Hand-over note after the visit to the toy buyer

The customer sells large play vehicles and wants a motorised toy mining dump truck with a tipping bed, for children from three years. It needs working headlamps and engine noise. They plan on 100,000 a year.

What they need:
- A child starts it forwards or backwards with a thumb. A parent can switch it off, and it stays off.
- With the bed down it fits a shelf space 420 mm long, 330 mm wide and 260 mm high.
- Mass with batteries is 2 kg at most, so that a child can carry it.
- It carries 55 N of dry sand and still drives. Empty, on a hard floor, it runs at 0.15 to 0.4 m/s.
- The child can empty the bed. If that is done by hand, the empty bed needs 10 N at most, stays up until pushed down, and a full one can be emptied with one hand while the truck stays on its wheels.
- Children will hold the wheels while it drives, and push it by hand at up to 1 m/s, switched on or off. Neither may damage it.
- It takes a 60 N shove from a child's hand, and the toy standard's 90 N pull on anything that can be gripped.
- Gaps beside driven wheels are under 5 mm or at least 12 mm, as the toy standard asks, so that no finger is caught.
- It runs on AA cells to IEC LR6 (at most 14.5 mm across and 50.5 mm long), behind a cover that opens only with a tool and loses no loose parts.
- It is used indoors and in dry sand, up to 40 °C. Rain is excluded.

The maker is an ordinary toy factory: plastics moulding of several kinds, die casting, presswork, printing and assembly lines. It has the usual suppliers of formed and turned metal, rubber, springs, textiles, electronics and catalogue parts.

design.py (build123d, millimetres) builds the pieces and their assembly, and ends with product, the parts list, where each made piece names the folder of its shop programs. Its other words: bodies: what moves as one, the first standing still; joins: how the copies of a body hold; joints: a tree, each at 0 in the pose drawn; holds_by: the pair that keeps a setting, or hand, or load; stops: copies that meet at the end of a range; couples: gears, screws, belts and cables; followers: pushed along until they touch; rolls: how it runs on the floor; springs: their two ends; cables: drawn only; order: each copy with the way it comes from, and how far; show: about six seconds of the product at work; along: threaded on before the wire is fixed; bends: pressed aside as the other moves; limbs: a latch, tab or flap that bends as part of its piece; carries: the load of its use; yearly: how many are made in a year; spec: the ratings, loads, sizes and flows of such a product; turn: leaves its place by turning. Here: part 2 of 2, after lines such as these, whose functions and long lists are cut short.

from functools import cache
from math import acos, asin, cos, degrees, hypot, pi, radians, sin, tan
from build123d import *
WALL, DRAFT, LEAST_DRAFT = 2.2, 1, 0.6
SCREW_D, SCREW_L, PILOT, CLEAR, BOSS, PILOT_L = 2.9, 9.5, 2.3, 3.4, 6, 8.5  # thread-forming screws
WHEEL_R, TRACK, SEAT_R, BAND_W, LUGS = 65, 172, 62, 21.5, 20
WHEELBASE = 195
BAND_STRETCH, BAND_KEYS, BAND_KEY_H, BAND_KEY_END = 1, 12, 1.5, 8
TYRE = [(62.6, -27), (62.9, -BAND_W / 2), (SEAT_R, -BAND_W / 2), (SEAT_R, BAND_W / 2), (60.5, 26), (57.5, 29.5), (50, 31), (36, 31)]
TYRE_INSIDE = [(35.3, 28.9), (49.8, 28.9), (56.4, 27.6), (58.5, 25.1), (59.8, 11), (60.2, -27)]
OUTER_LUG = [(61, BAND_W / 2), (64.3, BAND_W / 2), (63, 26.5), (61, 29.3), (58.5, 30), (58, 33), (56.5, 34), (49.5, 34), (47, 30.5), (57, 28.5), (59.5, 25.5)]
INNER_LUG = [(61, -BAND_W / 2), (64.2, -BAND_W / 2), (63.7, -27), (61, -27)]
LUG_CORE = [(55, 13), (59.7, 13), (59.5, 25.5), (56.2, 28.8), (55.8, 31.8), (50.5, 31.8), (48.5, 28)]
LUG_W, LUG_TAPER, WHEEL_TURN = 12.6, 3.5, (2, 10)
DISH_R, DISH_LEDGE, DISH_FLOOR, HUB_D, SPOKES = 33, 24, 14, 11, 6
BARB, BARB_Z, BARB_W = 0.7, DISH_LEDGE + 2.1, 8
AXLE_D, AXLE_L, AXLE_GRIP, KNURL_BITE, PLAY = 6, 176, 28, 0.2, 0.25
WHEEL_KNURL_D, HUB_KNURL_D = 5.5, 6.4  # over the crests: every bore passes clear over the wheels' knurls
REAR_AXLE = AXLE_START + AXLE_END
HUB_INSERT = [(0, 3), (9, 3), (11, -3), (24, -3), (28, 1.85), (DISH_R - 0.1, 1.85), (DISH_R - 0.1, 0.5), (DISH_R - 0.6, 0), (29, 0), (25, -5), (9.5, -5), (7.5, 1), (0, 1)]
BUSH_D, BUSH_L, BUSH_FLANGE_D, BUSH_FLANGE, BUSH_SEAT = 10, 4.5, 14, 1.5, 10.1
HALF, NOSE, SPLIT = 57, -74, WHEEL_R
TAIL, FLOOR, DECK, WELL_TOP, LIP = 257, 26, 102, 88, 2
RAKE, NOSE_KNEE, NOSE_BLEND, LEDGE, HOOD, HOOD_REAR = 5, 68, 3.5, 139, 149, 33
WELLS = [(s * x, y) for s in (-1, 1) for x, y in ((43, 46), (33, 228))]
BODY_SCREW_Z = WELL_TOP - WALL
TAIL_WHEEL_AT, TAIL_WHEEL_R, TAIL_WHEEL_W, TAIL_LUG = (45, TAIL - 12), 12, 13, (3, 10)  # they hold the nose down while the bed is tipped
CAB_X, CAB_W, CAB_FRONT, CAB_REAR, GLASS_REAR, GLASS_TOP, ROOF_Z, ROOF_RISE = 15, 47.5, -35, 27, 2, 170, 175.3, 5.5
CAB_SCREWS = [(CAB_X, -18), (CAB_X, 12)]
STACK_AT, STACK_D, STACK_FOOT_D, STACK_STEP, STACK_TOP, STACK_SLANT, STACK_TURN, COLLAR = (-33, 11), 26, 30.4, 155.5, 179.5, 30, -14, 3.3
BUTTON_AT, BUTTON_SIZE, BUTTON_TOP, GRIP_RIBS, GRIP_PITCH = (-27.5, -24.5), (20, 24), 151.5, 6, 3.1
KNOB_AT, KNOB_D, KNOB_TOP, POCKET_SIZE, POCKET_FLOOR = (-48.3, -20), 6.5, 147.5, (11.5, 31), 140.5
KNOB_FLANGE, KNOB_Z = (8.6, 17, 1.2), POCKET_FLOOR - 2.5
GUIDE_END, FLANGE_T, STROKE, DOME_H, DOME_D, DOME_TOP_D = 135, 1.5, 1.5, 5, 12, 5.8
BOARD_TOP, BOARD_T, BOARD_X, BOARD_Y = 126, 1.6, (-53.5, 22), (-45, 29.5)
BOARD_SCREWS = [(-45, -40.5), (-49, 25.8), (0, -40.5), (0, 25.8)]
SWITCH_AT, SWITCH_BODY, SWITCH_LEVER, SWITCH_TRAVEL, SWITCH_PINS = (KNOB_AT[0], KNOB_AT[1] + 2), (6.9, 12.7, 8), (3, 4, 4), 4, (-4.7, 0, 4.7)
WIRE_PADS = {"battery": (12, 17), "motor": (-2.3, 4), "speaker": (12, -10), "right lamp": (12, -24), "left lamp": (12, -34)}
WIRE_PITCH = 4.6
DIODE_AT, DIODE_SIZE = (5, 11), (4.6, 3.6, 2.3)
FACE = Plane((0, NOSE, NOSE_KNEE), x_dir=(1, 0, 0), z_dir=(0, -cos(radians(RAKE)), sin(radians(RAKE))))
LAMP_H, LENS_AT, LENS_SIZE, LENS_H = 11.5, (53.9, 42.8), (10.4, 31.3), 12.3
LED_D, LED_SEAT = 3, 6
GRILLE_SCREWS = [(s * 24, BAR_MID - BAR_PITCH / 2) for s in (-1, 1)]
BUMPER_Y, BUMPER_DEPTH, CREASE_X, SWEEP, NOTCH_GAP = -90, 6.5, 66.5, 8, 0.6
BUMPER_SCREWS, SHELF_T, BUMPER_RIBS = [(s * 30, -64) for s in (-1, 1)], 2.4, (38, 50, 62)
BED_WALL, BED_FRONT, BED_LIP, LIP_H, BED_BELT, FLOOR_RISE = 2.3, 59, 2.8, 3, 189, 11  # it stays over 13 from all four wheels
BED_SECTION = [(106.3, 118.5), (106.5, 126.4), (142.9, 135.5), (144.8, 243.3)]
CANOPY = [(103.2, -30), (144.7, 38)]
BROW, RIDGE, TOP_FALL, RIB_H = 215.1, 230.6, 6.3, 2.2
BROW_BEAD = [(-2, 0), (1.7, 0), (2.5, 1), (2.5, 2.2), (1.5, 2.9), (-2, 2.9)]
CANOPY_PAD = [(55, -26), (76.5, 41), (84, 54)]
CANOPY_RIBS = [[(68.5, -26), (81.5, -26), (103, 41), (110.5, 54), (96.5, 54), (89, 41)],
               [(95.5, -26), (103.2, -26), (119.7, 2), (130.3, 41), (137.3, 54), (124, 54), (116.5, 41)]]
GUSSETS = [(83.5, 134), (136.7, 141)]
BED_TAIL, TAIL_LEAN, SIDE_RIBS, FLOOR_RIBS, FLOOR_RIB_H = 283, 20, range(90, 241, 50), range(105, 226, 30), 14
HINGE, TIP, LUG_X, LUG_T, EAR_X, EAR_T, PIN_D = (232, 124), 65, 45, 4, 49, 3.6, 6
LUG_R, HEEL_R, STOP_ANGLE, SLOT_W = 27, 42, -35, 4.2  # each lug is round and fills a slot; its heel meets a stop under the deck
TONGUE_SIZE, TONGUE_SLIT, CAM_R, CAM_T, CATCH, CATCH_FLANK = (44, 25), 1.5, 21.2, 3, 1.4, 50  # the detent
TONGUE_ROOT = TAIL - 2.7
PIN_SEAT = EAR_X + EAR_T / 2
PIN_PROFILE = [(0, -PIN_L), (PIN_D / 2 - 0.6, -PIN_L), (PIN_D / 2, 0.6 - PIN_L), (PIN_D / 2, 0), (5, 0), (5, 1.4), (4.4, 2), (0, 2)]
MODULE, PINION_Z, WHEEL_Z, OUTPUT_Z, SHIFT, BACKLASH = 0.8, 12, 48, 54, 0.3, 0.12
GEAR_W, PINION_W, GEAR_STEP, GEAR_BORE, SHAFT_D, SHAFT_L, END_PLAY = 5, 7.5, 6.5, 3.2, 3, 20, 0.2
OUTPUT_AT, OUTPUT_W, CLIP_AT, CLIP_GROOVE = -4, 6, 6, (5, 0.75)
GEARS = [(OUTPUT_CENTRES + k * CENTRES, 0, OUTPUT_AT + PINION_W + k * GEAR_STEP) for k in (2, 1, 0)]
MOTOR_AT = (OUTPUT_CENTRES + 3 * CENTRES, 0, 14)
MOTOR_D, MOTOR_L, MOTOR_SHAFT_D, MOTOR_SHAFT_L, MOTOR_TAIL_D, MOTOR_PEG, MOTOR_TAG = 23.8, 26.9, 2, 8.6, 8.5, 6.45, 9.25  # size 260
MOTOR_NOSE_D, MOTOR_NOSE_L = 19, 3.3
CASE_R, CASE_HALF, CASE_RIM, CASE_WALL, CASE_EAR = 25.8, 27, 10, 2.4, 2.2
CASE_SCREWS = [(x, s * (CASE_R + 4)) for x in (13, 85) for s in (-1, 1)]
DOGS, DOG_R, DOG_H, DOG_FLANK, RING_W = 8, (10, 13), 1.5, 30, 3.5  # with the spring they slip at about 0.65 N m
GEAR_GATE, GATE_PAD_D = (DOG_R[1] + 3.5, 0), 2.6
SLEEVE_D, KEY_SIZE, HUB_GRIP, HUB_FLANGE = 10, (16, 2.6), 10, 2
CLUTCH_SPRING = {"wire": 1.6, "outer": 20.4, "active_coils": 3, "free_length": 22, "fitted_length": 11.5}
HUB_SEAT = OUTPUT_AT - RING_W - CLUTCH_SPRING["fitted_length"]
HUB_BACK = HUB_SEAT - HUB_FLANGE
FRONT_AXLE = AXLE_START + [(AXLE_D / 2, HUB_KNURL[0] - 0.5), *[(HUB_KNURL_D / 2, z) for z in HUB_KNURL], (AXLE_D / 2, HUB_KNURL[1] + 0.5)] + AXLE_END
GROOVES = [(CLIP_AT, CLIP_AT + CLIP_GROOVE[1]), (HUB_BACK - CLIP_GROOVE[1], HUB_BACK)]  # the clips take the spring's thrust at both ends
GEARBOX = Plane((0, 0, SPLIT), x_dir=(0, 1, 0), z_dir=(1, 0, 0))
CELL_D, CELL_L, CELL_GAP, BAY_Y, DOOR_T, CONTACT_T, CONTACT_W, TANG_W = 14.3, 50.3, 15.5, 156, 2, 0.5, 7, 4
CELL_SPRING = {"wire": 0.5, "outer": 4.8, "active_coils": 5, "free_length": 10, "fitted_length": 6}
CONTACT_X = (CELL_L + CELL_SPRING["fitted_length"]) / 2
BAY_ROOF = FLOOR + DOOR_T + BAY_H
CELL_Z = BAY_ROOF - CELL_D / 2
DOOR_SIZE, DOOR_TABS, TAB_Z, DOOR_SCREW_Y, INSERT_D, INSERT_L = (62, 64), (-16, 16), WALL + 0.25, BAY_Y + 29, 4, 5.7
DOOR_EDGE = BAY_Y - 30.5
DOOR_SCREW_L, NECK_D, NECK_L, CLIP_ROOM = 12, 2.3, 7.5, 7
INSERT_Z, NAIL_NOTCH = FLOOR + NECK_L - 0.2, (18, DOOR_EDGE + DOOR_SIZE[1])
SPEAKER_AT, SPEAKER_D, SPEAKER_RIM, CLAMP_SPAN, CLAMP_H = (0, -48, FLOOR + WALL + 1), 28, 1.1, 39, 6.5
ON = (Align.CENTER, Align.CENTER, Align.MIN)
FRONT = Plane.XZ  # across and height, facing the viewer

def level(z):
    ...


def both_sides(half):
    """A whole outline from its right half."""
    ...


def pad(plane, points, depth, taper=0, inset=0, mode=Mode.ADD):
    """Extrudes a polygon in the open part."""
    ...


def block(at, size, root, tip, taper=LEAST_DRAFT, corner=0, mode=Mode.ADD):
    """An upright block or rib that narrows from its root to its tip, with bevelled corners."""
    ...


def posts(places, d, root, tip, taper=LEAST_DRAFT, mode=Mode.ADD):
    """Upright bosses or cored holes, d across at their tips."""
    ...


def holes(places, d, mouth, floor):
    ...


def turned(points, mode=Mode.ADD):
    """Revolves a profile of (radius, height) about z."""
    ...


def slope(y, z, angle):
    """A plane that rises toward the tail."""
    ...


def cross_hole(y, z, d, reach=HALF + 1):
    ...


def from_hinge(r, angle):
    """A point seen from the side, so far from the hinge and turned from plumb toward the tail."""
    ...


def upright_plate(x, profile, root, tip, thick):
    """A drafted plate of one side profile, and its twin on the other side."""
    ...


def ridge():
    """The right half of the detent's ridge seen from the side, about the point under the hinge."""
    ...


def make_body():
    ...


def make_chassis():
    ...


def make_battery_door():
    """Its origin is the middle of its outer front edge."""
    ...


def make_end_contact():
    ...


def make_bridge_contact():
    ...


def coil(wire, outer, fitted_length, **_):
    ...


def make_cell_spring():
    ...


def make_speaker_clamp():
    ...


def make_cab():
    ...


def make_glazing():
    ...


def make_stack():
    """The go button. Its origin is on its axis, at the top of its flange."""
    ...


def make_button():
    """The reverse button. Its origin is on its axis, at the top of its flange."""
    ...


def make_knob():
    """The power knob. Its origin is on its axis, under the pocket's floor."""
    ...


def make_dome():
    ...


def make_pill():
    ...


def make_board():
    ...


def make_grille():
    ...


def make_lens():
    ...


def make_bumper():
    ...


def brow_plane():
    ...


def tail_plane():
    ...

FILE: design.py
def bed_box(inset):
    """The load box, open above and behind, or with an inset its room."""
    with BuildPart() as box:
        with BuildSketch(FRONT.offset(8 - BED_FRONT)) as section:
            Polygon(*both_sides([(x, z - 8 * tan(radians(FLOOR_RISE))) for x, z in BED_SECTION]), align=None)
            if inset:
                offset(amount=-inset, kind=Kind.INTERSECTION)
        extrude(amount=270, dir=slope(0, 0, FLOOR_RISE).y_dir)
        split(bisect_by=slope(BED_FRONT, BED_SECTION[0][1], 92).offset(-inset), keep=Keep.BOTTOM)
    return box.part

def under_roof(rise):
    """Cuts the open part down to the bed's top line, raised by rise."""
    (_, front), (_, ridge) = CANOPY
    brow = degrees(acos((ridge - front) / hypot(ridge - front, RIDGE - BROW)))
    for angle in (brow, -TOP_FALL):
        split(bisect_by=slope(ridge, RIDGE + rise, angle), keep=Keep.BOTTOM)


def roofed(points, low, rise, inset=0, taper=0):
    with BuildPart() as prism:
        pad(level(low), points, RIDGE + 5 - low, taper, inset)
        under_roof(rise)
    return prism.part


def canopy_ribs():
    return [both_sides(CANOPY_PAD), *CANOPY_RIBS, *[[(-x, y) for x, y in rib] for rib in CANOPY_RIBS]]


def canopy_plan(rear, lip=0):
    (x0, y0), (x1, y1) = CANOPY
    return both_sides([(x0 + lip / 4, y0), (x1 + lip, y1 - lip / 2), (x1 + lip, rear)])


def canopy_room(wall=BED_WALL):
    with BuildPart() as room:
        add(roofed(canopy_plan(BED_FRONT + 8), BED_BELT, -wall, wall, LEAST_DRAFT))
        add([roofed(rib, BROW - 10, RIB_H - wall, wall + 0.2) for rib in canopy_ribs()])
        add(bed_box(BED_WALL - wall), mode=Mode.SUBTRACT)
    return room.part


def runner_profile():
    """A foot for the deck, and a round lug with a step in its rim: the heel."""
    (y, z), heel, top = HINGE, STOP_ANGLE + TIP, BED_BELT
    with BuildSketch() as profile:
        with BuildLine():
            Polyline(from_hinge(HEEL_R, 90), (y + HEEL_R + 0.5, top), (BED_FRONT + 1, top), (BED_FRONT + 7, DECK), (BED_FRONT + 22, DECK), (BED_FRONT + 30, from_hinge(LUG_R, -72)[1]), from_hinge(LUG_R, -72))
            ThreePointArc(*[from_hinge(LUG_R, angle) for angle in (-72, 0, heel)])
            Line(from_hinge(LUG_R, heel), from_hinge(HEEL_R, heel))
            ThreePointArc(*[from_hinge(HEEL_R, angle) for angle in (heel, 60, 90)])
        make_face()
        fillet(profile.vertices().sort_by_distance(from_hinge(LUG_R, heel))[0], 1.8)
    return profile.sketch


def cam_profile():
    """Its land bends the detent's tongue; the ridge lies before it when the bed is down and behind it when it is up."""
    (y, z), (_, (flat, high)) = HINGE, ridge()
    start = degrees(asin((flat + CATCH / tan(radians(CATCH_FLANK)) + 0.2) / CAM_R))
    end = degrees(asin(((z - DECK - high) * sin(radians(TIP)) - flat) / CAM_R))
    (front, low), (rear, _) = from_hinge(CAM_R, start), from_hinge(CAM_R, end)
    with BuildSketch() as profile:
        with BuildLine():
            Polyline(from_hinge(CAM_R, end), (rear + 0.7, BED_BELT), (front - 30, BED_BELT), (front - 30, low + 30 * tan(radians(CATCH_FLANK))), (front, low))
            ThreePointArc(*[from_hinge(CAM_R, angle) for angle in (start, (start + end) / 2, end)])
        make_face()
    return profile.sketch


def make_bed():
    y, z = HINGE
    keel = slope(BED_FRONT, BED_SECTION[0][1], FLOOR_RISE)
    floor = lambda y: keel.origin.Z + (y - BED_FRONT) * tan(radians(FLOOR_RISE))
    lips = canopy_plan(BED_TAIL, BED_LIP)
    with BuildPart() as gussets:
        for x, low in GUSSETS:
            for high, size in ((low, (1.2, 1.5)), (RIDGE - 2, (3.2, 20))):
                with BuildSketch(Plane((x, BED_FRONT + 1 - (high - BED_SECTION[0][1]) * tan(radians(2)), high))):
                    Rectangle(*size, align=(Align.CENTER, Align.MAX))
            loft()
        mirror(about=Plane.YZ)
    with BuildPart() as runners:  # rest on the deck, carry the hinge, and rib the floor
        add(upright_plate(LUG_X, runner_profile(), floor(y + HEEL_R) + 2, z - HEEL_R, LUG_T))
        add(upright_plate(0, cam_profile(), floor(y + CAM_R) + 2, DECK, CAM_T))
        with BuildPart():
            for y_rib in FLOOR_RIBS:
                block((0, y_rib), (2 * LUG_X, 1.7), floor(y_rib) + 2, DECK)
            block((0, (FLOOR_RIBS[0] + FLOOR_RIBS[-1]) / 2), (2.1, FLOOR_RIBS[-1] - FLOOR_RIBS[0]), floor(FLOOR_RIBS[-1]) + 2, DECK)
            split(bisect_by=keel.offset(-FLOOR_RIB_H))
        split(bisect_by=keel.offset(1), keep=Keep.BOTTOM)
    with BuildPart() as belt:
        pad(level(BED_BELT), lips, LIP_H)
        fillet(belt.edges().filter_by(Plane.XY).filter_by(Axis.X, reverse=True), 1.1)
    with BuildPart() as beads:  # stand at the brow's corners, from belt to rail
        pad(level(BED_BELT), [(CANOPY[0][0] + dx, CANOPY[0][1] + dy) for dx, dy in BROW_BEAD], RIDGE - BED_BELT)
        mirror(about=Plane.YZ)
    with BuildPart() as rail:
        add(roofed(lips, BROW - 10, 0))
        add(roofed(lips, BROW - 10, -LIP_H), mode=Mode.SUBTRACT)
        fillet(rail.edges().filter_by(Axis.Z, reverse=True).filter_by(Axis.X, reverse=True), 1.1)
    with BuildPart() as ribs:
        add([roofed(rib, BROW - 10, RIB_H) for rib in canopy_ribs()])
        chamfer(ribs.edges().filter_by(Axis.Z, reverse=True).filter_by(Axis.X, reverse=True).filter_by_position(Axis.Z, BROW, RIDGE + RIB_H), 0.9)
    with BuildPart() as bed:
        add(bed_box(0))
        pad(level(BED_BELT), canopy_plan(BED_FRONT), RIDGE - BED_BELT)
        add([belt.part, beads.part])
        for y_rib in SIDE_RIBS:
            block((0, y_rib), (2 * CANOPY[1][0] + 3, 1.6), BED_BELT + 1, RIDGE, 0)
        under_roof(0)
        add([rail.part, ribs.part])
        split(bisect_by=brow_plane(), keep=Keep.BOTTOM)
        add([canopy_room(), bed_box(BED_WALL)], mode=Mode.SUBTRACT)
        add([gussets.part, runners.part])
        split(bisect_by=tail_plane(), keep=Keep.BOTTOM)
        cross_hole(y, z, PIN_D + PLAY)
    return bed.part


def make_hinge_pin():
    with BuildPart() as pin:  # headed; a push-on cap holds its other end
        turned(PIN_PROFILE)
    return pin.part


# ---------------------------------------------------------------- wheels

def lug(profile, width, root, tip):
    with BuildPart() as one:
        pad(Plane.XZ.offset(-width), profile, 2 * width)
        block((SEAT_R, 0), (50, width), root, tip, LUG_TAPER, mode=Mode.INTERSECT)
    return one.part


def barb_windows():
    """Under each barb a window lets the core form its square underside."""
    with BuildPart() as window:
        block((DISH_R - 2.2, 0), (5.3, BARB_W + 2), DISH_FLOOR - 2, BARB_Z)
    return [window.part.rotate(Axis.Z, 360 / SPOKES * (k + 0.5)) for k in range(SPOKES)]


def band_key(top, play=0):
    """A rib across the band's seat, or its groove in the band."""
    with BuildPart() as key:
        pad(level(-BAND_W / 2), [(top - 3, -3.5 - play), (top, -0.5 - play), (top, 0.5 + play), (top - 3, 3.5 + play)], BAND_W / 2 + BAND_KEY_END + play)
    return key.part

def make_wheel():
    dish = [(DISH_R + 0.6, 29), (DISH_R + 0.05, DISH_LEDGE + 4.4), (DISH_R, DISH_LEDGE), (DISH_R - 2.5, DISH_LEDGE), (DISH_R - 4, DISH_FLOOR + WALL), (0, DISH_FLOOR + WALL),
            (0, DISH_FLOOR), (DISH_R - 2.1, DISH_FLOOR), (DISH_R - 0.6, DISH_LEDGE - 2), (DISH_R + 2, DISH_LEDGE - 1.5)]
    axle_end = (AXLE_L - TRACK) / 2
    mouth = axle_end - AXLE_GRIP - 1
    lugs = lug(OUTER_LUG, LUG_W, BAND_W / 2, 35), lug(INNER_LUG, LUG_W - 1, -BAND_W / 2, -28).rotate(Axis.Z, 180 / LUGS)
    core, key = lug(LUG_CORE, LUG_W - 4.4, 13, 33), band_key(SEAT_R + BAND_KEY_H)
    with BuildPart() as barb:  # holds the hub insert
        pad(Plane.XZ.offset(-BARB_W / 2), [(DISH_R + 0.5, BARB_Z), (DISH_R + 0.5, BARB_Z + 2.2), (DISH_R + 0.15, BARB_Z + 2.2), (DISH_R - BARB, BARB_Z + 0.8), (DISH_R - BARB, BARB_Z)], BARB_W)
    with BuildPart() as wheel:
        turned(TYRE + dish + TYRE_INSIDE)
        with PolarLocations(0, LUGS):
            add(lugs)
            add(core, mode=Mode.SUBTRACT)
        add([key.rotate(Axis.Z, side + 360 / BAND_KEYS * k) for side in (0, 180) for k in (-1, 0, 1)])  # only where the mould's slides can leave them
        add(barb_windows(), mode=Mode.SUBTRACT)
        with PolarLocations(0, SPOKES, 180 / SPOKES):
            add(barb.part)
        posts([(0, 0)], HUB_D, DISH_FLOOR, mouth)
        with BuildPart(mode=Mode.PRIVATE) as rib:
            pad(Plane.XZ.offset(-2), [(4.5, DISH_FLOOR), (30, DISH_FLOOR), (4.5, -20)], 4)
            block((0, 0), (70, 1.8), DISH_FLOOR, -20, mode=Mode.INTERSECT)
        with PolarLocations(0, SPOKES):
            add(rib.part)
        holes([(0, 0)], WHEEL_KNURL_D - KNURL_BITE, mouth, axle_end)
        posts([(0, 0)], WHEEL_KNURL_D + 0.1, mouth, mouth + 3.5, mode=Mode.SUBTRACT)  # starts the knurl square
        posts([(0, 0)], AXLE_D + 0.6, DISH_FLOOR + WALL, axle_end + 2, mode=Mode.SUBTRACT)
    return wheel.part


def make_band():
    groove = band_key(SEAT_R + BAND_KEY_H - BAND_STRETCH / 2, 0.5)
    with BuildPart() as band:
        Cylinder(WHEEL_R, BAND_W - 0.3)
        fillet(band.edges().filter_by(GeomType.CIRCLE), 0.6)
        Cylinder(SEAT_R - BAND_STRETCH, BAND_W, mode=Mode.SUBTRACT)  # its seat stretches it
        with PolarLocations(0, BAND_KEYS):  # the seat's ribs drive it by these grooves
            add(groove, mode=Mode.SUBTRACT)
    return band.part


def make_hub_insert():
    with BuildPart() as hub:  # snaps behind the wheel's barbs
        turned(HUB_INSERT)
        with BuildSketch(level(-3)), PolarLocations(17.5, 8):
            RegularPolygon(2.2, 6)
        extrude(amount=1.5)
    return hub.part


def make_rear_axle():
    with BuildPart() as axle:  # both ends are reduced and knurled
        turned(REAR_AXLE)
    return axle.part


def make_front_axle():
    with BuildPart() as axle:  # also has a raised knurl under the clutch hub, and grooves for two DIN 6799 clips
        turned(FRONT_AXLE)
        for groove in GROOVES:
            holes([(0, 0)], AXLE_D, *groove)
            posts([(0, 0)], CLIP_GROOVE[0], *groove, 0)
    return axle.part


def make_tail_wheel():
    r, end, bore = TAIL_WHEEL_R, TAIL_WHEEL_W / 2, GEAR_BORE / 2
    with BuildPart() as wheel:  # rim, web and hub
        turned([(bore, -end), (3.6, -end), (3.7, -1), (r - 2.2, -1), (r - 2.1, -end), (r - 0.4, -end), (r, -1),
                (r, 1), (r - 0.4, end), (r - 2.1, end), (r - 2.2, 1), (3.7, 1), (3.6, end), (bore, end)])
    return wheel.part


def make_bush():
    bore = (AXLE_D + PLAY) / 2
    with BuildPart() as bush:
        turned([(bore, -BUSH_L), (BUSH_D / 2 - 0.3, -BUSH_L), (BUSH_D / 2, 0.5 - BUSH_L), (BUSH_D / 2, 0), (BUSH_FLANGE_D / 2, 0), (BUSH_FLANGE_D / 2, BUSH_FLANGE), (bore, BUSH_FLANGE)])
    return bush.part


# ---------------------------------------------------------------- drive, all

def teeth(count, low, high):
    """Adds 20 degree involute teeth. A pinion is shifted out and has a tooth on x; a wheel is shifted in and has a gap there."""
    shift, turn = (SHIFT, 0) if count == PINION_Z else (-SHIFT, pi / count)
    pitch, angle = MODULE * count / 2, radians(20)
    base, root, tip = pitch * cos(angle), pitch + MODULE * (shift - 1.25), pitch + MODULE * (shift + 1)
    involute = lambda a: tan(a) - a
    half = lambda r: (MODULE * (pi / 2 + 2 * shift * tan(angle)) - BACKLASH) / (2 * pitch) + involute(angle) - involute(acos(min(base / r, 1)))
    point = lambda r, k, side: (r * cos(a := turn + 2 * pi * k / count + side * half(r)), r * sin(a))
    flank = [max(base, root), pitch, tip]
    with BuildSketch(level(low)) as outline:
        with BuildLine():
            edges = []
            for k in range(count):
                edges += [Edge.make_three_point_arc(*[point(r, k, side) for r in flank]) for side in (-1, 1)]
                gap = [(flank[0], k, 1), *([(root, k, 1), (root, k + 1, -1)] if root < base else []), (flank[0], k + 1, -1)]
                edges += [Edge.make_line(point(*p), point(*q)) for p, q in [((tip, k, -1), (tip, k, 1)), *zip(gap, gap[1:])]]
            add(edges)
        make_face()
    extrude(outline.sketch, high - low, dir=(0, 0, 1))

def make_pinion():
    with BuildPart() as pinion:
        teeth(PINION_Z, 2, MOTOR_SHAFT_L)
        holes([(0, 0)], MOTOR_SHAFT_D - 0.1, 2, MOTOR_SHAFT_L)
    return pinion.part


def make_compound_gear():
    with BuildPart() as gear:
        teeth(WHEEL_Z, 0, GEAR_W)
        teeth(PINION_Z, -PINION_W, 0)
        turned([(3.6, GEAR_W), (3.8, 2), (15.6, 2), (15.8, GEAR_W)], Mode.SUBTRACT)
        posts([(0, 0)], GEAR_BORE, GEAR_W, -1.5, mode=Mode.SUBTRACT)
        holes([(0, 0)], GEAR_BORE, -1.5, -PINION_W)
    return gear.part


def dogs(mode):
    """Ramped face teeth under z = 0."""
    run = DOG_H / tan(radians(DOG_FLANK))
    with BuildPart() as dog:
        pad(Plane.YZ.offset(DOG_R[0] - (mode == Mode.SUBTRACT) * 0.3), both_sides([(1 + run, 0), (1, -DOG_H)]), DOG_R[1] - DOG_R[0] + (mode == Mode.SUBTRACT) * 2)
    with PolarLocations(0, DOGS):
        add(dog.part, mode=mode)


def make_output_gear():
    with BuildPart() as gear:
        teeth(OUTPUT_Z, 0, OUTPUT_W)
        posts([(0, 0)], 36, OUTPUT_W, 2.5, DRAFT, Mode.SUBTRACT)
        posts([(0, 0)], 10.4, 2.5, CLIP_AT - OUTPUT_AT)
        dogs(Mode.ADD)
        posts([GEAR_GATE], GATE_PAD_D, 0, -DOG_H)  # takes the gate, clear of the clutch ring
        posts([(0, 0)], AXLE_D + 0.2, CLIP_AT - OUTPUT_AT, 0, mode=Mode.SUBTRACT)
    return gear.part


def spline(tip, play=0, mode=Mode.ADD):
    """The sleeve and four keys on which the clutch ring slides, narrowing from z = 0."""
    with BuildSketch() as section:
        Circle(SLEEVE_D / 2 + play)
        with PolarLocations(0, 2, 45, 180):
            Rectangle(*[size + 2 * play for size in KEY_SIZE])
    extrude(section.sketch, tip, taper=LEAST_DRAFT, mode=mode)


def make_clutch_ring():
    with BuildPart() as ring:
        posts([(0, 0)], 2 * DOG_R[1], 0, -RING_W)
        dogs(Mode.SUBTRACT)
        spline(-RING_W, 0.08, Mode.SUBTRACT)
    return ring.part


def make_clutch_hub():
    length = OUTPUT_AT - HUB_SEAT - 0.5
    with BuildPart() as hub:
        posts([(0, 0)], CLUTCH_SPRING["outer"] + 2, 0, -HUB_FLANGE)
        spline(length)
        posts([(0, 0)], AXLE_D + 0.05, length, -HUB_FLANGE, mode=Mode.SUBTRACT)  # slides over the shank and narrows onto the knurl
    return hub.part


def make_clutch_spring():
    return coil(**CLUTCH_SPRING)


def case_form(inset, end, mode=Mode.ADD):
    with BuildSketch(Plane((MOTOR_AT[0] / 2, 0, CASE_RIM))) as outline:
        SlotCenterToCenter(MOTOR_AT[0], 2 * (CASE_R - inset))
    extrude(outline.sketch, end - CASE_RIM, taper=LEAST_DRAFT, mode=mode)


def case_half(side):
    """The shell on that side of the rim, with ears, a seat for the axle's bush and a socket for each gear shaft."""
    outer, inner = side * CASE_HALF, side * (CASE_HALF - CASE_WALL)
    case_form(0, outer)
    with BuildSketch(level(CASE_RIM)) as ears:
        with Locations(*[(x, y * (1 - 2.5 / abs(y))) for x, y in CASE_SCREWS]):
            SlotCenterToCenter(5, 7, rotation=90)
    extrude(ears.sketch, side * CASE_EAR)
    case_form(CASE_WALL, inner, mode=Mode.SUBTRACT)
    if side > 0:
        case_form(1.2, CASE_RIM + 1.7, mode=Mode.SUBTRACT)  # rebate for the lip
    for x, y, z in GEARS:
        tip = z + (GEAR_W if side > 0 else -PINION_W) + side * END_PLAY
        floor = z + (GEAR_W - PINION_W) / 2 + side * (SHAFT_L / 2 + 0.3)
        posts([(x, y)], 6.6, inner, tip)
        holes([(x, y)], SHAFT_D + 0.1, tip, floor)
        if abs(outer - floor) > 4:
            posts([(x, y)], 3.6, outer, floor + side * 1.5, mode=Mode.SUBTRACT)
    posts([(0, 0)], BUSH_D + 4, inner, outer - side * BUSH_L)
    holes([(0, 0)], BUSH_SEAT, outer, outer - side * BUSH_L)


def make_gear_case():
    x, y, front = MOTOR_AT
    rear = front - MOTOR_L
    with BuildPart() as case:
        case_half(-1)
        with BuildPart():  # lip
            case_form(1.3, CASE_RIM + 1.5)
            case_form(CASE_WALL, CASE_RIM + 1.5, mode=Mode.SUBTRACT)
        posts(CASE_SCREWS, BOSS - 0.2, CASE_RIM - CASE_EAR, CASE_RIM - PILOT_L)
        holes(CASE_SCREWS, PILOT, CASE_RIM, CASE_RIM - PILOT_L)
        posts([MOTOR_AT], MOTOR_D + 3.6, CASE_WALL - CASE_HALF, CASE_RIM - 3)  # cradle
        posts([MOTOR_AT], MOTOR_D + 0.2, CASE_RIM - 3, rear, mode=Mode.SUBTRACT)
        posts([MOTOR_AT], MOTOR_D, -CASE_HALF, rear - CASE_WALL, mode=Mode.SUBTRACT)
        holes([MOTOR_AT], MOTOR_TAIL_D + 0.4, rear, rear - CASE_WALL)
        for s in (-1, 1):
            block((x, s * MOTOR_TAG), (4, 2), rear, rear - CASE_WALL, 0, mode=Mode.SUBTRACT)
            posts([(x + s * MOTOR_PEG, y)], 1.7, rear, rear + 2, 0)
    return case.part


def make_gear_cover():
    inner, shoulder = CASE_HALF - CASE_WALL, MOTOR_AT[2] - MOTOR_NOSE_L + 0.15
    with BuildPart() as collar:  # centres the motor's nose and keeps the motor in its cradle; open toward the first gear
        posts([MOTOR_AT], MOTOR_NOSE_D + 3.6, inner, shoulder)
        posts([MOTOR_AT], MOTOR_NOSE_D - 0.17, shoulder, inner, mode=Mode.SUBTRACT)
        posts(GEARS[:1], MODULE * (WHEEL_Z + 4), shoulder, inner, mode=Mode.SUBTRACT)
    with BuildPart() as cover:
        case_half(1)
        holes(CASE_SCREWS, CLEAR, CASE_RIM, CASE_RIM + CASE_EAR)
        add(collar.part)
    return cover.part


# ---------------------------------------------------------------- bought parts

def make_motor():
    with BuildPart() as motor:
        posts([(0, 0)], MOTOR_D, -MOTOR_NOSE_L, -MOTOR_L, 0)
        posts([(0, 0)], MOTOR_NOSE_D, 0, -MOTOR_NOSE_L, 0)
        posts([(0, 0)], 6.15, 0, 1.7, 0)
        posts([(0, 0)], MOTOR_TAIL_D, -MOTOR_L, -MOTOR_L - 2, 0)
        holes([(0, 0)], MOTOR_SHAFT_D + 0.04, 1.7, -4)
        for s in (-1, 1):
            holes([(s * 5.75, 0)], 2.3, 0, -2)
            holes([(s * MOTOR_PEG, 0)], 2, -MOTOR_L, 2.5 - MOTOR_L)
            block((0, s * MOTOR_TAG), (2.9, 0.4), -MOTOR_L, -MOTOR_L - 5, 0)
    return motor.part


def make_motor_shaft():
    with BuildPart() as shaft:
        posts([(0, 0)], MOTOR_SHAFT_D, -3.9, MOTOR_SHAFT_L, 0)
    return shaft.part


def make_gear_shaft():
    with BuildPart() as shaft:
        Cylinder(SHAFT_D / 2, SHAFT_L, align=ON)
        chamfer(shaft.edges().filter_by(GeomType.CIRCLE), 0.3)
    return shaft.part


def make_clip(groove, outside, thick):
    """A DIN 6799 clip."""
    mouth = [(0, 0.41 * groove), (0.4 * groove, 0.41 * groove), (1.2 * groove, 0.7 * groove)]
    with BuildPart() as clip:
        turned([(groove / 2, 0), (outside / 2, 0), (outside / 2, thick), (groove / 2, thick)])
        pad(Plane.XY, [(x, -y) for x, y in mouth] + mouth[::-1], thick, mode=Mode.SUBTRACT)
    return clip.part


def make_screw():
    r = SCREW_D / 2
    with BuildPart() as screw:
        turned([(0, -SCREW_L), (0.3, -SCREW_L), (r, 2.3 - SCREW_L), (r, 0), (2.75, 0), (2.75, 1.4), (1.8, 2.4), (0, 2.4)])
    return screw.part


def make_door_screw():
    with BuildPart() as screw:  # captive: a clip rides on its neck, behind the door
        turned([(0, -DOOR_SCREW_L), (1.15, -DOOR_SCREW_L), (1.5, 0.4 - DOOR_SCREW_L), (1.5, -NECK_L), (NECK_D / 2, -NECK_L), (NECK_D / 2, 0), (2.8, 0), (2.8, 1.1), (1.6, 2.4), (0, 2.4)])
    return screw.part


def make_insert():
    with BuildPart() as insert:
        turned([(1.5, -INSERT_L), (INSERT_D / 2, -INSERT_L), (INSERT_D / 2, 0), (1.5, 0)])
    return insert.part


def make_pin_cap():
    with BuildPart() as cap:  # a dome over a toothed washer
        turned([(PIN_D / 2, 1.05), (7.2, 0), (7.5, 0), (7.5, 2.5), (6.2, 4.9), (3.4, 6.5), (0, 7), (0, 6.7), (3.3, 6.2), (6, 4.7), (7.2, 2.4), (7.2, 0.3), (PIN_D / 2, 1.35)])
    return cap.part


def make_cell():
    with BuildPart() as cell:
        turned([(0, 0), (CELL_D / 2, 0), (CELL_D / 2, CELL_L - 1.2), (2.55, CELL_L - 1.2), (2.55, CELL_L), (0, CELL_L)])
    return cell.part


def make_speaker():
    r = SPEAKER_D / 2
    with BuildPart() as speaker:
        turned([(r, 0), (r, SPEAKER_RIM), (11.7, SPEAKER_RIM), (11.4, 3.1), (6.75, 3.1), (6.75, 5), (0, 5), (0, 1), (5, 1.8), (r - 2, 0.5), (r - 2, 0)])
        posts([(-2, 9), (2, 9)], 2, 3.1, 3.9, 0)  # solder pads
    return speaker.part


def make_led():
    with BuildPart() as led:
        posts([(0, 0)], LED_D, 1, 5.15, 0)
        fillet(led.edges().sort_by(Axis.Z)[-1], 1.4)
        posts([(0, 0)], 3.8, 0, 1, 0)
        for s in (-1, 1):
            block((0, s * 1.27), (0.5, 0.5), 0, -4, 0)
    return led.part


def make_switch():
    with BuildPart() as switch:
        Box(*SWITCH_BODY, align=ON)
        block((0, 0), (SWITCH_LEVER[0] + 0.2, SWITCH_LEVER[1] + SWITCH_TRAVEL), SWITCH_BODY[2], SWITCH_BODY[2] - 1, 0, mode=Mode.SUBTRACT)
        for y in SWITCH_PINS:
            block((0, y), (0.4, 1.2), 0, -3.2, 0)
    return switch.part


def make_switch_lever():
    with BuildPart() as lever:
        block((0, 0), SWITCH_LEVER[:2], SWITCH_BODY[2] - 0.95, SWITCH_BODY[2] + SWITCH_LEVER[2], 0)
    return lever.part


def make_diode():
    with BuildPart() as diode:
        Box(*DIODE_SIZE, align=ON)
    return diode.part


def at_pad(name, k):
    """Where a wire leaves the board's underside."""
    x, y = WIRE_PADS[name]
    return ["frame", [x + k * WIRE_PITCH, y, BOARD_TOP - BOARD_T], [0, 0, -1]]


if __name__ == "__main__":
    FLIP = Rot(180, 0, 0)
    SIDES = Rot(0, -90, 0), Rot(0, 90, 0)  # z outward, left and right
    drive, face = GEARBOX.location, FACE.location
    wheels = [Pos(0, y, WHEEL_R) * Rot(-turn, 0, 0) * side * Pos(0, 0, TRACK / 2) for y in (0, WHEELBASE) for side, turn in zip(SIDES, WHEEL_TURN)]
    lamps = [face * Pos(s * LENS_AT[0], LENS_AT[1]) for s in (-1, 1)]
    cells = [Pos(0, BAY_Y + k * CELL_GAP, CELL_Z) * SIDES[k != 0] * Pos(0, 0, -CONTACT_X) for k in (-1, 0, 1)]
    plates = {s: Plane((s * CONTACT_X, BAY_Y, CELL_Z), x_dir=(0, s, 0), z_dir=(s, 0, 0)).location for s in (-1, 1)}
    clamp = Pos(SPEAKER_AT) * Pos(0, 0, SPEAKER_RIM)
    screw, wheel, band, hub, bush, gear, shaft = make_screw(), make_wheel(), make_band(), make_hub_insert(), make_bush(), make_compound_gear(), make_gear_shaft()
    lens, led, dome, cell, spring, end, bridge = make_lens(), make_led(), make_dome(), make_cell(), make_cell_spring(), make_end_contact(), make_bridge_contact()
    pill, clip, tail_wheel = make_pill(), make_clip(CLIP_GROOVE[0], 11, 0.7), make_tail_wheel()
    assembly = Compound(children=[
        Location() * make_chassis(),  # Chassis-1
        Location() * make_body(),  # Body-1
        Location() * make_bed(),  # Bed-1
        Pos(PIN_SEAT, *HINGE) * SIDES[1] * make_hinge_pin(),  # Hinge pin-1
        Pos(-PIN_SEAT, *HINGE) * SIDES[0] * make_pin_cap(),  # Pin cap-1
        Location() * make_bumper(),  # Bumper-1
        face * make_grille(),  # Grille-1
        *[at * lens for at in lamps],  # Lens
        *[at * Pos(0, 0, LED_SEAT - 1) * led for at in lamps],  # LED
        Pos(CAB_X, 0, HOOD) * make_cab(),  # Cab-1
        Pos(CAB_X, 0, HOOD) * make_glazing(),  # Glazing-1
        Pos(*STACK_AT, GUIDE_END) * make_stack(),  # Stack-1
        Pos(*BUTTON_AT, GUIDE_END) * make_button(),  # Ribbed button-1

        Pos(*KNOB_AT, KNOB_Z) * make_knob(),  # Power knob-1
        *[Pos(*at, BOARD_TOP) * dome for at in (STACK_AT, BUTTON_AT)],  # Contact dome
        *[Pos(*at, BOARD_TOP) * pill for at in (STACK_AT, BUTTON_AT)],  # Carbon pill
        Pos(0, 0, BOARD_TOP - BOARD_T) * make_board(),  # Circuit board-1
        Pos(*SWITCH_AT, BOARD_TOP) * make_switch(),  # Slide switch-1
        Pos(*KNOB_AT, BOARD_TOP) * make_switch_lever(),  # Switch lever-1
        Pos(*DIODE_AT, BOARD_TOP) * make_diode(),  # Clamp diode-1
        *[at * wheel for at in wheels],  # Wheel
        *[at * band for at in wheels],  # Traction band
        *[at * Pos(0, 0, DISH_LEDGE) * hub for at in wheels],  # Hub insert
        *[Pos(0, y, WHEEL_R) * side * Pos(0, 0, HALF) * bush for y in (0, WHEELBASE) for side in SIDES],  # Bush
        *[Pos(0, 0, WHEEL_R) * side * Pos(0, 0, CASE_HALF) * bush for side in SIDES],  # Bush
        drive * make_front_axle(),  # Front axle-1
        Pos(0, WHEELBASE, 0) * drive * make_rear_axle(),  # Rear axle-1
        *[Pos(s * TAIL_WHEEL_AT[0], TAIL_WHEEL_AT[1], TAIL_WHEEL_R) * SIDES[1] * tail_wheel for s in (-1, 1)],  # Tail wheel
        *[Pos(s * TAIL_WHEEL_AT[0] - SHAFT_L / 2, TAIL_WHEEL_AT[1], TAIL_WHEEL_R) * SIDES[1] * shaft for s in (-1, 1)],  # Tail pin
        drive * make_gear_case(),  # Gear case-1
        drive * make_gear_cover(),  # Gear cover-1
        drive * Pos(MOTOR_AT) * make_motor(),  # Motor-1
        drive * Pos(MOTOR_AT) * make_motor_shaft(),  # Motor shaft-1
        drive * Pos(MOTOR_AT) * make_pinion(),  # Pinion-1
        *[drive * Pos(at) * gear for at in GEARS],  # Compound gear
        *[drive * Pos(x, y, z + (GEAR_W - PINION_W - SHAFT_L) / 2) * shaft for x, y, z in GEARS],  # Gear shaft
        drive * Pos(0, 0, OUTPUT_AT) * make_output_gear(),  # Output gear-1
        drive * Pos(0, 0, OUTPUT_AT) * make_clutch_ring(),  # Clutch ring-1
        drive * Pos(0, 0, HUB_SEAT) * make_clutch_hub(),  # Clutch hub-1
        drive * Pos(0, 0, HUB_SEAT) * make_clutch_spring(),  # Clutch spring-1
        drive * Pos(0, 0, CLIP_AT) * clip,  # Clip-1
        drive * Pos(0, 0, HUB_BACK) * FLIP * clip,  # Clip-2
        Pos(SPEAKER_AT) * make_speaker(),  # Speaker-1
        clamp * make_speaker_clamp(),  # Speaker clamp-1
        *[plates[s] * Pos(CELL_GAP, 0) * end for s in (-1, 1)],  # End contact
        *[plates[s] * Pos(-CELL_GAP / 2, 0) * bridge for s in (-1, 1)],  # Bridge contact
        *[at * spring for at in cells],  # Cell spring
        *[at * Pos(0, 0, CELL_SPRING["fitted_length"]) * cell for at in cells],  # Cell
        Pos(0, DOOR_EDGE, FLOOR) * make_battery_door(),  # Battery door-1
        Pos(0, DOOR_SCREW_Y, FLOOR) * FLIP * make_door_screw(),  # Door screw-1
        Pos(0, DOOR_SCREW_Y, FLOOR + DOOR_T) * make_clip(NECK_D, 6, 0.6),  # Door clip-1
        Pos(0, DOOR_SCREW_Y, INSERT_Z) * FLIP * make_insert(),  # Door insert-1
        *[Pos(*at, BODY_SCREW_Z) * FLIP * screw for at in WELLS],  # Body screw
        *[Pos(*at, HOOD - WALL) * FLIP * screw for at in CAB_SCREWS],  # Cab screw
        *[Pos(*at, BOARD_TOP - BOARD_T) * FLIP * screw for at in BOARD_SCREWS],  # Board screw
        *[face * Pos(*at, -WALL) * FLIP * screw for at in GRILLE_SCREWS],  # Grille screw
        *[Pos(*at, FLOOR - SHELF_T) * FLIP * screw for at in BUMPER_SCREWS],  # Bumper screw
        *[clamp * Pos(s * CLAMP_SPAN / 2, 0, CLAMP_H + 2) * screw for s in (-1, 1)],  # Clamp screw
        *[drive * Pos(*at, CASE_RIM + CASE_EAR) * screw for at in CASE_SCREWS],  # Gearbox screw
    ])


def made(material, finish, *names):
    return {name: {"folder": name.lower().replace(" ", "_"), "material": material, "finish": finish} for name in names}


def copies(name, *numbers):
    return [f"{name}-{n}" for n in numbers]


def wire(colour, *through):
    return {"d": 1.4, "finish": f"{colour} plastic", "through": list(through)}


def on(plane, point, way):
    """A point of a wire, and its way, given on a plane of the frame."""
    return ["frame", list(plane.from_local_coords(point)), list(plane.from_local_coords(way) - plane.origin)]


def put(names, way, travel, **more):
    return {"put": [names] if isinstance(names, str) else names, "from": list(way), "travel": travel, **more}


UP, DOWN, RIGHT, LEFT, AHEAD = (0, 0, 1), (0, 0, -1), (1, 0, 0), (-1, 0, 0), (0, -1, 0)
YELLOW, BLACK = "#f2c500 plastic", "#1c1c1e plastic"
MOTOR = {"bought": "small brushed DC motor 260, 1.5 to 4.5 V, 9400 rpm at 3 V, knurled shaft", "material": "steel", "finish": "zinc steel"}
SWITCH = {"bought": "board slide switch, SPDT, 3 A, 4 mm travel"}
HAND = 70  # newtons that a child's hand gives
RATIO, LAST_RATIO = PINION_Z / WHEEL_Z, PINION_Z / OUTPUT_Z
MOTOR_TURNS = 360 / RATIO ** 3 / LAST_RATIO  # degrees for one turn of the wheels

product = {
    "name": "Motorised toy mining dump truck",
    "yearly": 100000,

    "pieces": {
        **made("ABS", YELLOW, "Chassis", "Body", "Bumper", "Cab", "Hub insert", "Battery door"),
        **made("PP", YELLOW, "Bed"),
        **made("ABS", BLACK, "Grille", "Stack", "Ribbed button", "Power knob", "Gear case", "Gear cover", "Speaker clamp"),
        **made("ABS", "#0c0d10 plastic", "Glazing"),
        **made("PS", "#f4500a plastic", "Lens"),  # translucent
        **made("PP", "#2a2b2e plastic", "Wheel", "Tail wheel"),
        **made("TPE", "black rubber", "Traction band"),
        **made("silicone", "grey rubber", "Contact dome"),
        **made("acetal (POM)", "white plastic", "Bush", "Pinion", "Compound gear", "Output gear", "Clutch ring", "Clutch hub"),
        **made("cold-heading steel C10C", "zinc steel", "Front axle", "Rear axle", "Hinge pin"),
        **made("spring steel", "nickel", "End contact", "Bridge contact", "Cell spring"),
        **made("spring steel", "blackened steel", "Clutch spring"),
        **made("FR4", "green", "Circuit board"),
        "Motor": {**MOTOR, "grams": 28},
        "Motor shaft": {**MOTOR, "grams": 0.3},
        "Slide switch": {**SWITCH, "material": "zinc steel", "finish": "zinc steel", "grams": 1.5},
        "Switch lever": {**SWITCH, "material": "pom", "finish": "black plastic", "grams": 0.3},
        "Speaker": {"bought": "film-cone loudspeaker 28 mm, 8 ohm, 0.5 W", "material": "zinc steel", "finish": "zinc steel", "grams": 5.5},
        "LED": {"bought": "LED 3", "finish": "clear"},
        "Clamp diode": {"bought": "zener diode 5.6 V, 5 W, surface mounted", "material": "pom", "finish": "black plastic", "grams": 0.1},
        "Cell": {"bought": "CELL AA"},
        "Gear shaft": {"bought": "ISO2338 3x20"},
        "Tail pin": {"bought": "ISO2338 3x20"},
        "Clip": {"bought": "DIN6799 5"},
        "Carbon pill": {"bought": "conductive carbon pill for rubber keys, 3 x 0.5", "material": "silicone", "finish": "black rubber", "grams": 0.005},
        "Door screw": {"bought": "captive pan head screw M3x12, cross recess, neck 2.3", "material": "steel", "finish": "zinc steel", "grams": 0.9,
                       "threads": [{"male": True, "d": 3, "pitch": 0.5, "from": [0, 0, -NECK_L], "to": [0, 0, -DOOR_SCREW_L]}]},
        "Door clip": {"bought": "DIN6799 2.3"},
        "Door insert": {"bought": "INSERT M3x5.7"},
        "Pin cap": {"bought": "push-on axle cap 6 mm, domed, steel", "material": "spring steel", "finish": "chrome", "grams": 1.1},
        **{f"{name} screw": {"bought": "TAPPING 2.9x9.5"} for name in ("Body", "Cab", "Board", "Grille", "Bumper", "Clamp", "Gearbox")},
    },
    "bodies": {
        "frame": ["Chassis-1"],
        "bed": ["Bed-1"],
        "front wheels": ["Front axle-1", "Output gear-1", "Clutch ring-1", "Clutch hub-1", "Clutch spring-1", *copies("Clip", 1, 2), *copies("Wheel", 1, 2), *copies("Traction band", 1, 2), *copies("Hub insert", 1, 2)],
        "rear wheels": ["Rear axle-1", *copies("Wheel", 3, 4), *copies("Traction band", 3, 4), *copies("Hub insert", 3, 4)],
        "rotor": ["Motor shaft-1", "Pinion-1"],
        **{f"gear {k}": [f"Compound gear-{k}"] for k in (1, 2, 3)},
        **{f"tail wheel {k}": [f"Tail wheel-{k}"] for k in (1, 2)},
        "stack": ["Stack-1"],
        "button": ["Ribbed button-1"],
        "knob": ["Power knob-1", "Switch lever-1"],
    },
    "joins": [
        *[[f"Wheel-{k}", "Front axle-1" if k < 3 else "Rear axle-1", "press"] for k in (1, 2, 3, 4)],  # on knurls
        *[[f"Traction band-{k}", f"Wheel-{k}", "press"] for k in (1, 2, 3, 4)],  # stretched over the lugs into the channel
        *[[f"Hub insert-{k}", f"Wheel-{k}", "snap"] for k in (1, 2, 3, 4)],
        *[[f"LED-{k}", f"Lens-{k}", "glue"] for k in (1, 2)],
        *[[f"Contact dome-{k}", f"Carbon pill-{k}", "overmould"] for k in (1, 2)],
        *[[f"Contact dome-{k}", "Circuit board-1", "press"] for k in (1, 2)],  # by their pegs
        *[[contact, "Chassis-1", "press"] for contact in copies("End contact", 1, 2) + copies("Bridge contact", 1, 2)],  # barbed
        ["Door insert-1", "Chassis-1", "press"],  # knurled, and melted in with a hot tip
        ["Cell spring-1", "End contact-1", "solder"], ["Cell spring-2", "Bridge contact-2", "solder"], ["Cell spring-3", "Bridge contact-1", "solder"],
        ["Clutch hub-1", "Front axle-1", "press"], ["Pinion-1", "Motor shaft-1", "press"],  # on knurls
        ["Pin cap-1", "Hinge pin-1", "press"],  # its spring teeth bite the pin
        ["Slide switch-1", "Circuit board-1", "solder"],
        ["Clamp diode-1", "Circuit board-1", "solder"],
        *[[f"Tail pin-{k}", "Chassis-1", "press"] for k in (1, 2)],
    ],
    "joints": [
        {"name": "tip", "type": "hinge", "on": "frame", "moves": "bed", "at": [0, *HINGE], "axis": LEFT, "range": [0, TIP], "holds_by": ["detent", "Bed-1"]},
        {"name": "motor", "type": "hinge", "on": "frame", "moves": "rotor", "at": [0, MOTOR_AT[0], SPLIT], "axis": RIGHT},
        *[{"name": f"gear {k}", "type": "hinge", "on": "frame", "moves": f"gear {k}", "at": [z, x, SPLIT], "axis": RIGHT} for k, (x, _, z) in enumerate(GEARS, 1)],
        {"name": "front axle", "type": "hinge", "on": "frame", "moves": "front wheels", "at": [0, 0, SPLIT], "axis": RIGHT},
        {"name": "rear axle", "type": "hinge", "on": "frame", "moves": "rear wheels", "at": [0, WHEELBASE, SPLIT], "axis": RIGHT},
        *[{"name": f"tail wheel {k}", "type": "hinge", "on": "frame", "moves": f"tail wheel {k}", "at": [s * TAIL_WHEEL_AT[0], TAIL_WHEEL_AT[1], TAIL_WHEEL_R], "axis": RIGHT} for k, s in ((1, -1), (2, 1))],
        {"name": "go", "type": "slide", "on": "frame", "moves": "stack", "at": [*STACK_AT, HOOD], "axis": DOWN, "range": [0, STROKE]},
        {"name": "reverse", "type": "slide", "on": "frame", "moves": "button", "at": [*BUTTON_AT, HOOD], "axis": DOWN, "range": [0, STROKE]},
        {"name": "power", "type": "slide", "on": "frame", "moves": "knob", "at": [*KNOB_AT, POCKET_FLOOR], "axis": [0, 1, 0], "range": [0, SWITCH_TRAVEL]},  # the switch's own detent holds it
    ],
    "stops": [
        *[{"joint": "tip", "at": at, "between": ["Bed-1", "Body-1"]} for at in (0, TIP)],
        *[{"joint": joint, "at": at, "between": [copy, other]} for joint, copy in (("go", "Stack-1"), ("reverse", "Ribbed button-1")) for at, other in ((0, "Body-1"), (STROKE, "Circuit board-1"))],
        *[{"joint": "power", "at": at, "between": ["Switch lever-1", "Slide switch-1"]} for at in (0, SWITCH_TRAVEL)],
    ],
    "couples": [
        {"follows": "gear 1", "drive": "motor", "ratio": -RATIO, "between": ["Compound gear-1", "Pinion-1"]},
        *[{"follows": f"gear {k + 1}", "drive": f"gear {k}", "ratio": -RATIO, "between": copies("Compound gear", k + 1, k)} for k in (1, 2)],
        {"follows": "front axle", "drive": "gear 3", "ratio": -LAST_RATIO, "between": ["Output gear-1", "Compound gear-3"]},
    ],
    "limbs": [{"name": "detent", "of": "Body-1", "box": [[-TONGUE_SIZE[0] / 2 - 0.5, TONGUE_ROOT - TONGUE_SIZE[1] - 0.5, DECK - WALL - 1], [TONGUE_SIZE[0] / 2 + 0.5, TONGUE_ROOT, DECK + 4]],
               "at": [0, TONGUE_ROOT, DECK - WALL / 2], "axis": RIGHT, "range": [0, 4.5]}],
    "followers": [{"joint": "detent", "between": ["detent", "Bed-1"], "toward": -1}],
    "rolls": {"along": AHEAD, "wheels": [["front axle", "Traction band-1"], ["rear axle", "Traction band-3"], *[[f"tail wheel {k}", f"Tail wheel-{k}"] for k in (1, 2)]], "driven_by": "front axle"},
    "bends": [["Contact dome-1", "Stack-1"], ["Contact dome-2", "Ribbed button-1"]],  # each web folds under its stem and springs back
    "springs": [
        {"copy": "Clutch spring-1", "from": ["front wheels", [HUB_SEAT, 0, SPLIT]], "to": ["front wheels", [OUTPUT_AT - RING_W, 0, SPLIT]]},
        *[{"copy": f"Cell spring-{k + 2}", "from": ["frame", [s * CONTACT_X, BAY_Y + k * CELL_GAP, CELL_Z]], "to": ["frame", [s * (CELL_L - CONTACT_X), BAY_Y + k * CELL_GAP, CELL_Z]]}
          for k, s in ((-1, -1), (0, 1), (1, -1))],
    ],
    "cables": [  # soldered before the shells close; their slack is left out
        *[wire(colour, at_pad("battery", k), on(Plane.XY, (s * 32, 26, DECK - 8), (0, 1, -0.3)), on(Plane.XY, (s * 33, 70, DECK - 10), (0, 1, 0)), on(Plane.XY, (s * 33, BAY_Y - 25, 75), (0, 1, -1)),
               on(Plane.XY, (s * (CONTACT_X + 0.25), BAY_Y + s * CELL_GAP, BAY_ROOF + 5.5), DOWN)) for k, (colour, s) in enumerate((("red", 1), ("black", -1)))],
        *[wire(colour, at_pad("motor", k), on(Plane.XY, (-31, 22, DECK - 11 - 3 * k), (0, 1, -0.3)), on(GEARBOX, (MOTOR_AT[0] - 12, 14 + 3 * k, -34), (1, -1, 0)),
               on(GEARBOX, (MOTOR_AT[0], s * MOTOR_TAG, MOTOR_AT[2] - MOTOR_L - 4.5), UP)) for k, (colour, s) in enumerate((("blue", 1), ("white", -1)))],
        *[wire("green", at_pad("speaker", k), on(Plane.XY, (4 * k - 2, SPEAKER_AT[1] + 9, SPEAKER_AT[2] + 3.9), DOWN)) for k in (0, 1)],
        *[wire(colour, at_pad(name, k), on(FACE, (s * 1.5, LENS_AT[1] + d, -3), UP), on(FACE, (s * 12, LENS_AT[1] + d, 2.5), (s, 0, 0)), on(FACE, (s * LENS_AT[0], LENS_AT[1] + d, 2), (s, 0, 0)))
          for name, s in (("left lamp", -1), ("right lamp", 1)) for k, (colour, d) in enumerate((("black", -1.27), ("orange", 1.27)))],
    ],
    "order": [
        put("Chassis-1", UP, 10),
        put("Door insert-1", DOWN, 15),
        *[{"group": name, "steps": [put(name, UP, 10), put(f"Cell spring-{k}", way, 10)]} for name, k, way in (("End contact-1", 1, RIGHT), ("Bridge contact-2", 2, LEFT), ("Bridge contact-1", 3, RIGHT))],
        *[put(name, DOWN, 30) for name in ("@End contact-1", "@Bridge contact-1", "@Bridge contact-2", "End contact-2")],
        put("Speaker-1", UP, 50), put("Speaker clamp-1", UP, 50), put(copies("Clamp screw", 1, 2), UP, 50),
        put("Bumper-1", AHEAD, 30), put(copies("Bumper screw", 1, 2), DOWN, 15),
        put(copies("Tail wheel", 1, 2), DOWN, 30), put("Tail pin-1", LEFT, 30), put("Tail pin-2", RIGHT, 30),
        {"group": "clutch", "steps": [put("Front axle-1", UP, 10), put("Clutch hub-1", LEFT, 90), put("Clip-2", AHEAD, 30), put("Clutch spring-1", RIGHT, 115), put("Clutch ring-1", RIGHT, 100), put("Output gear-1", RIGHT, 100), put("Clip-1", AHEAD, 30)]},
        {"group": "motor", "steps": [put(["Motor-1", "Motor shaft-1"], UP, 10), put("Pinion-1", RIGHT, 10)]},
        {"group": "gearbox", "steps": [
            put("Gear case-1", UP, 10), put("Bush-5", LEFT, 10), put("@clutch", RIGHT, 110), put("@motor", RIGHT, 40), put(copies("Gear shaft", 1, 2, 3), RIGHT, 30),
            *[put(f"Compound gear-{k}", RIGHT, 30) for k in (3, 2, 1)], put("Gear cover-1", RIGHT, 90), put("Bush-6", RIGHT, 70), put(copies("Gearbox screw", 1, 2, 3, 4), RIGHT, 30)]},
        put("@gearbox", UP, 80), put("Bush-1", LEFT, 45), put("Bush-2", RIGHT, 45),
        {"group": "rear axle", "steps": [put("Rear axle-1", UP, 10), put("Bush-3", LEFT, 45), put("Bush-4", RIGHT, 45)]},
        put("@rear axle", UP, 50),
        *[{"group": f"lamp {k}", "steps": [put(f"Lens-{k}", UP, 10), put(f"LED-{k}", -FACE.z_dir, 15)]} for k in (1, 2)],
        {"group": "front", "steps": [put("Grille-1", UP, 10), put("@lamp 1", -FACE.z_dir, 15), put("@lamp 2", -FACE.z_dir, 15)]},
        *[{"group": f"key {k}", "steps": [put(f"Carbon pill-{k}", UP, 10), put(f"Contact dome-{k}", UP, 10)]} for k in (1, 2)],
        {"group": "board", "steps": [put("Circuit board-1", UP, 10), put("Clamp diode-1", UP, 10), put(["Slide switch-1", "Switch lever-1"], UP, 10), put("Power knob-1", UP, 10), put("@key 1", UP, 10), put("@key 2", UP, 10)]},
        {"group": "top", "steps": [
            put("Body-1", UP, 10), put("Glazing-1", UP, 10), put("Cab-1", UP, 30), put(copies("Cab screw", 1, 2), DOWN, 95),
            put("@front", FACE.z_dir, 15), put(copies("Grille screw", 1, 2), -FACE.z_dir, 15),
            put(["Stack-1", "Ribbed button-1"], DOWN, 120), put("@board", DOWN, 90), put(copies("Board screw", 1, 2, 3, 4), DOWN, 75)]},
        put("@top", UP, 60), put(copies("Body screw", 1, 2, 3, 4), DOWN, 85),
        put("Bed-1", UP, 80), put("Hinge pin-1", RIGHT, 110), put("Pin cap-1", LEFT, 10),
        *[step for k, way in enumerate((LEFT, RIGHT) * 2, 1) for step in (
            {"group": f"wheel {k}", "steps": [put(f"Wheel-{k}", UP, 10), put(f"Traction band-{k}", way, 50)]}, put(f"@wheel {k}", way, 35))],
        *[put(f"Hub insert-{k}", way, 20) for k, way in enumerate((LEFT, RIGHT) * 2, 1)],  # after the press, whose ram bears on the hubs
        put(copies("Cell", 1, 2, 3), DOWN, 25),
        {"group": "door", "steps": [put("Battery door-1", UP, 10), put("Door screw-1", DOWN, 15), put("Door clip-1", LEFT, 10)]},
        {"put": ["@door"], "turn": {"at": [0, DOOR_EDGE, FLOOR], "axis": LEFT, "angle": 35}, "path": [[0, 6 * cos(radians(35)), -6 * sin(radians(35))], [0, 0, -15]]},
    ],
    "show": [
        {"move": {"power": SWITCH_TRAVEL}, "seconds": 0.4},
        {"move": {"go": STROKE}, "seconds": 0.2},
        {"move": {"go": 0}, "light": True, "seconds": 0.2},
        {"move": {"motor": MOTOR_TURNS / 2}, "seconds": 2, "steady": True},
        {"move": {"tip": TIP}, "seconds": 1.3},
        {"move": {"tip": 0}, "seconds": 1},
        {"move": {"reverse": STROKE}, "seconds": 0.2},
        {"move": {"reverse": 0}, "seconds": 0.2},
        {"move": {"motor": 0}, "seconds": 1.5, "steady": True},
    ],
    "carries": [{"on": ["Bed-1"], "newtons": 65}],  # four litres of sand
    "spec": {"size": [295, None, None], "volts": 4.5, "watts": 3, "loads": [
        {"joint": "tip", "newtons": HAND},
        {"on": "Bumper-1", "newtons": HAND, "way": [0, 1, 0], "at": [98, BUMPER_Y + 4.4, 55]},
        {"on": "Bumper-1", "newtons": 90, "way": AHEAD, "at": [60, BUMPER_Y + 2, 75]},  # the toy standards' pull
        {"on": "Stack-1", "newtons": HAND, "way": DOWN, "at": [*STACK_AT, STACK_TOP - 7.5]}]},
}
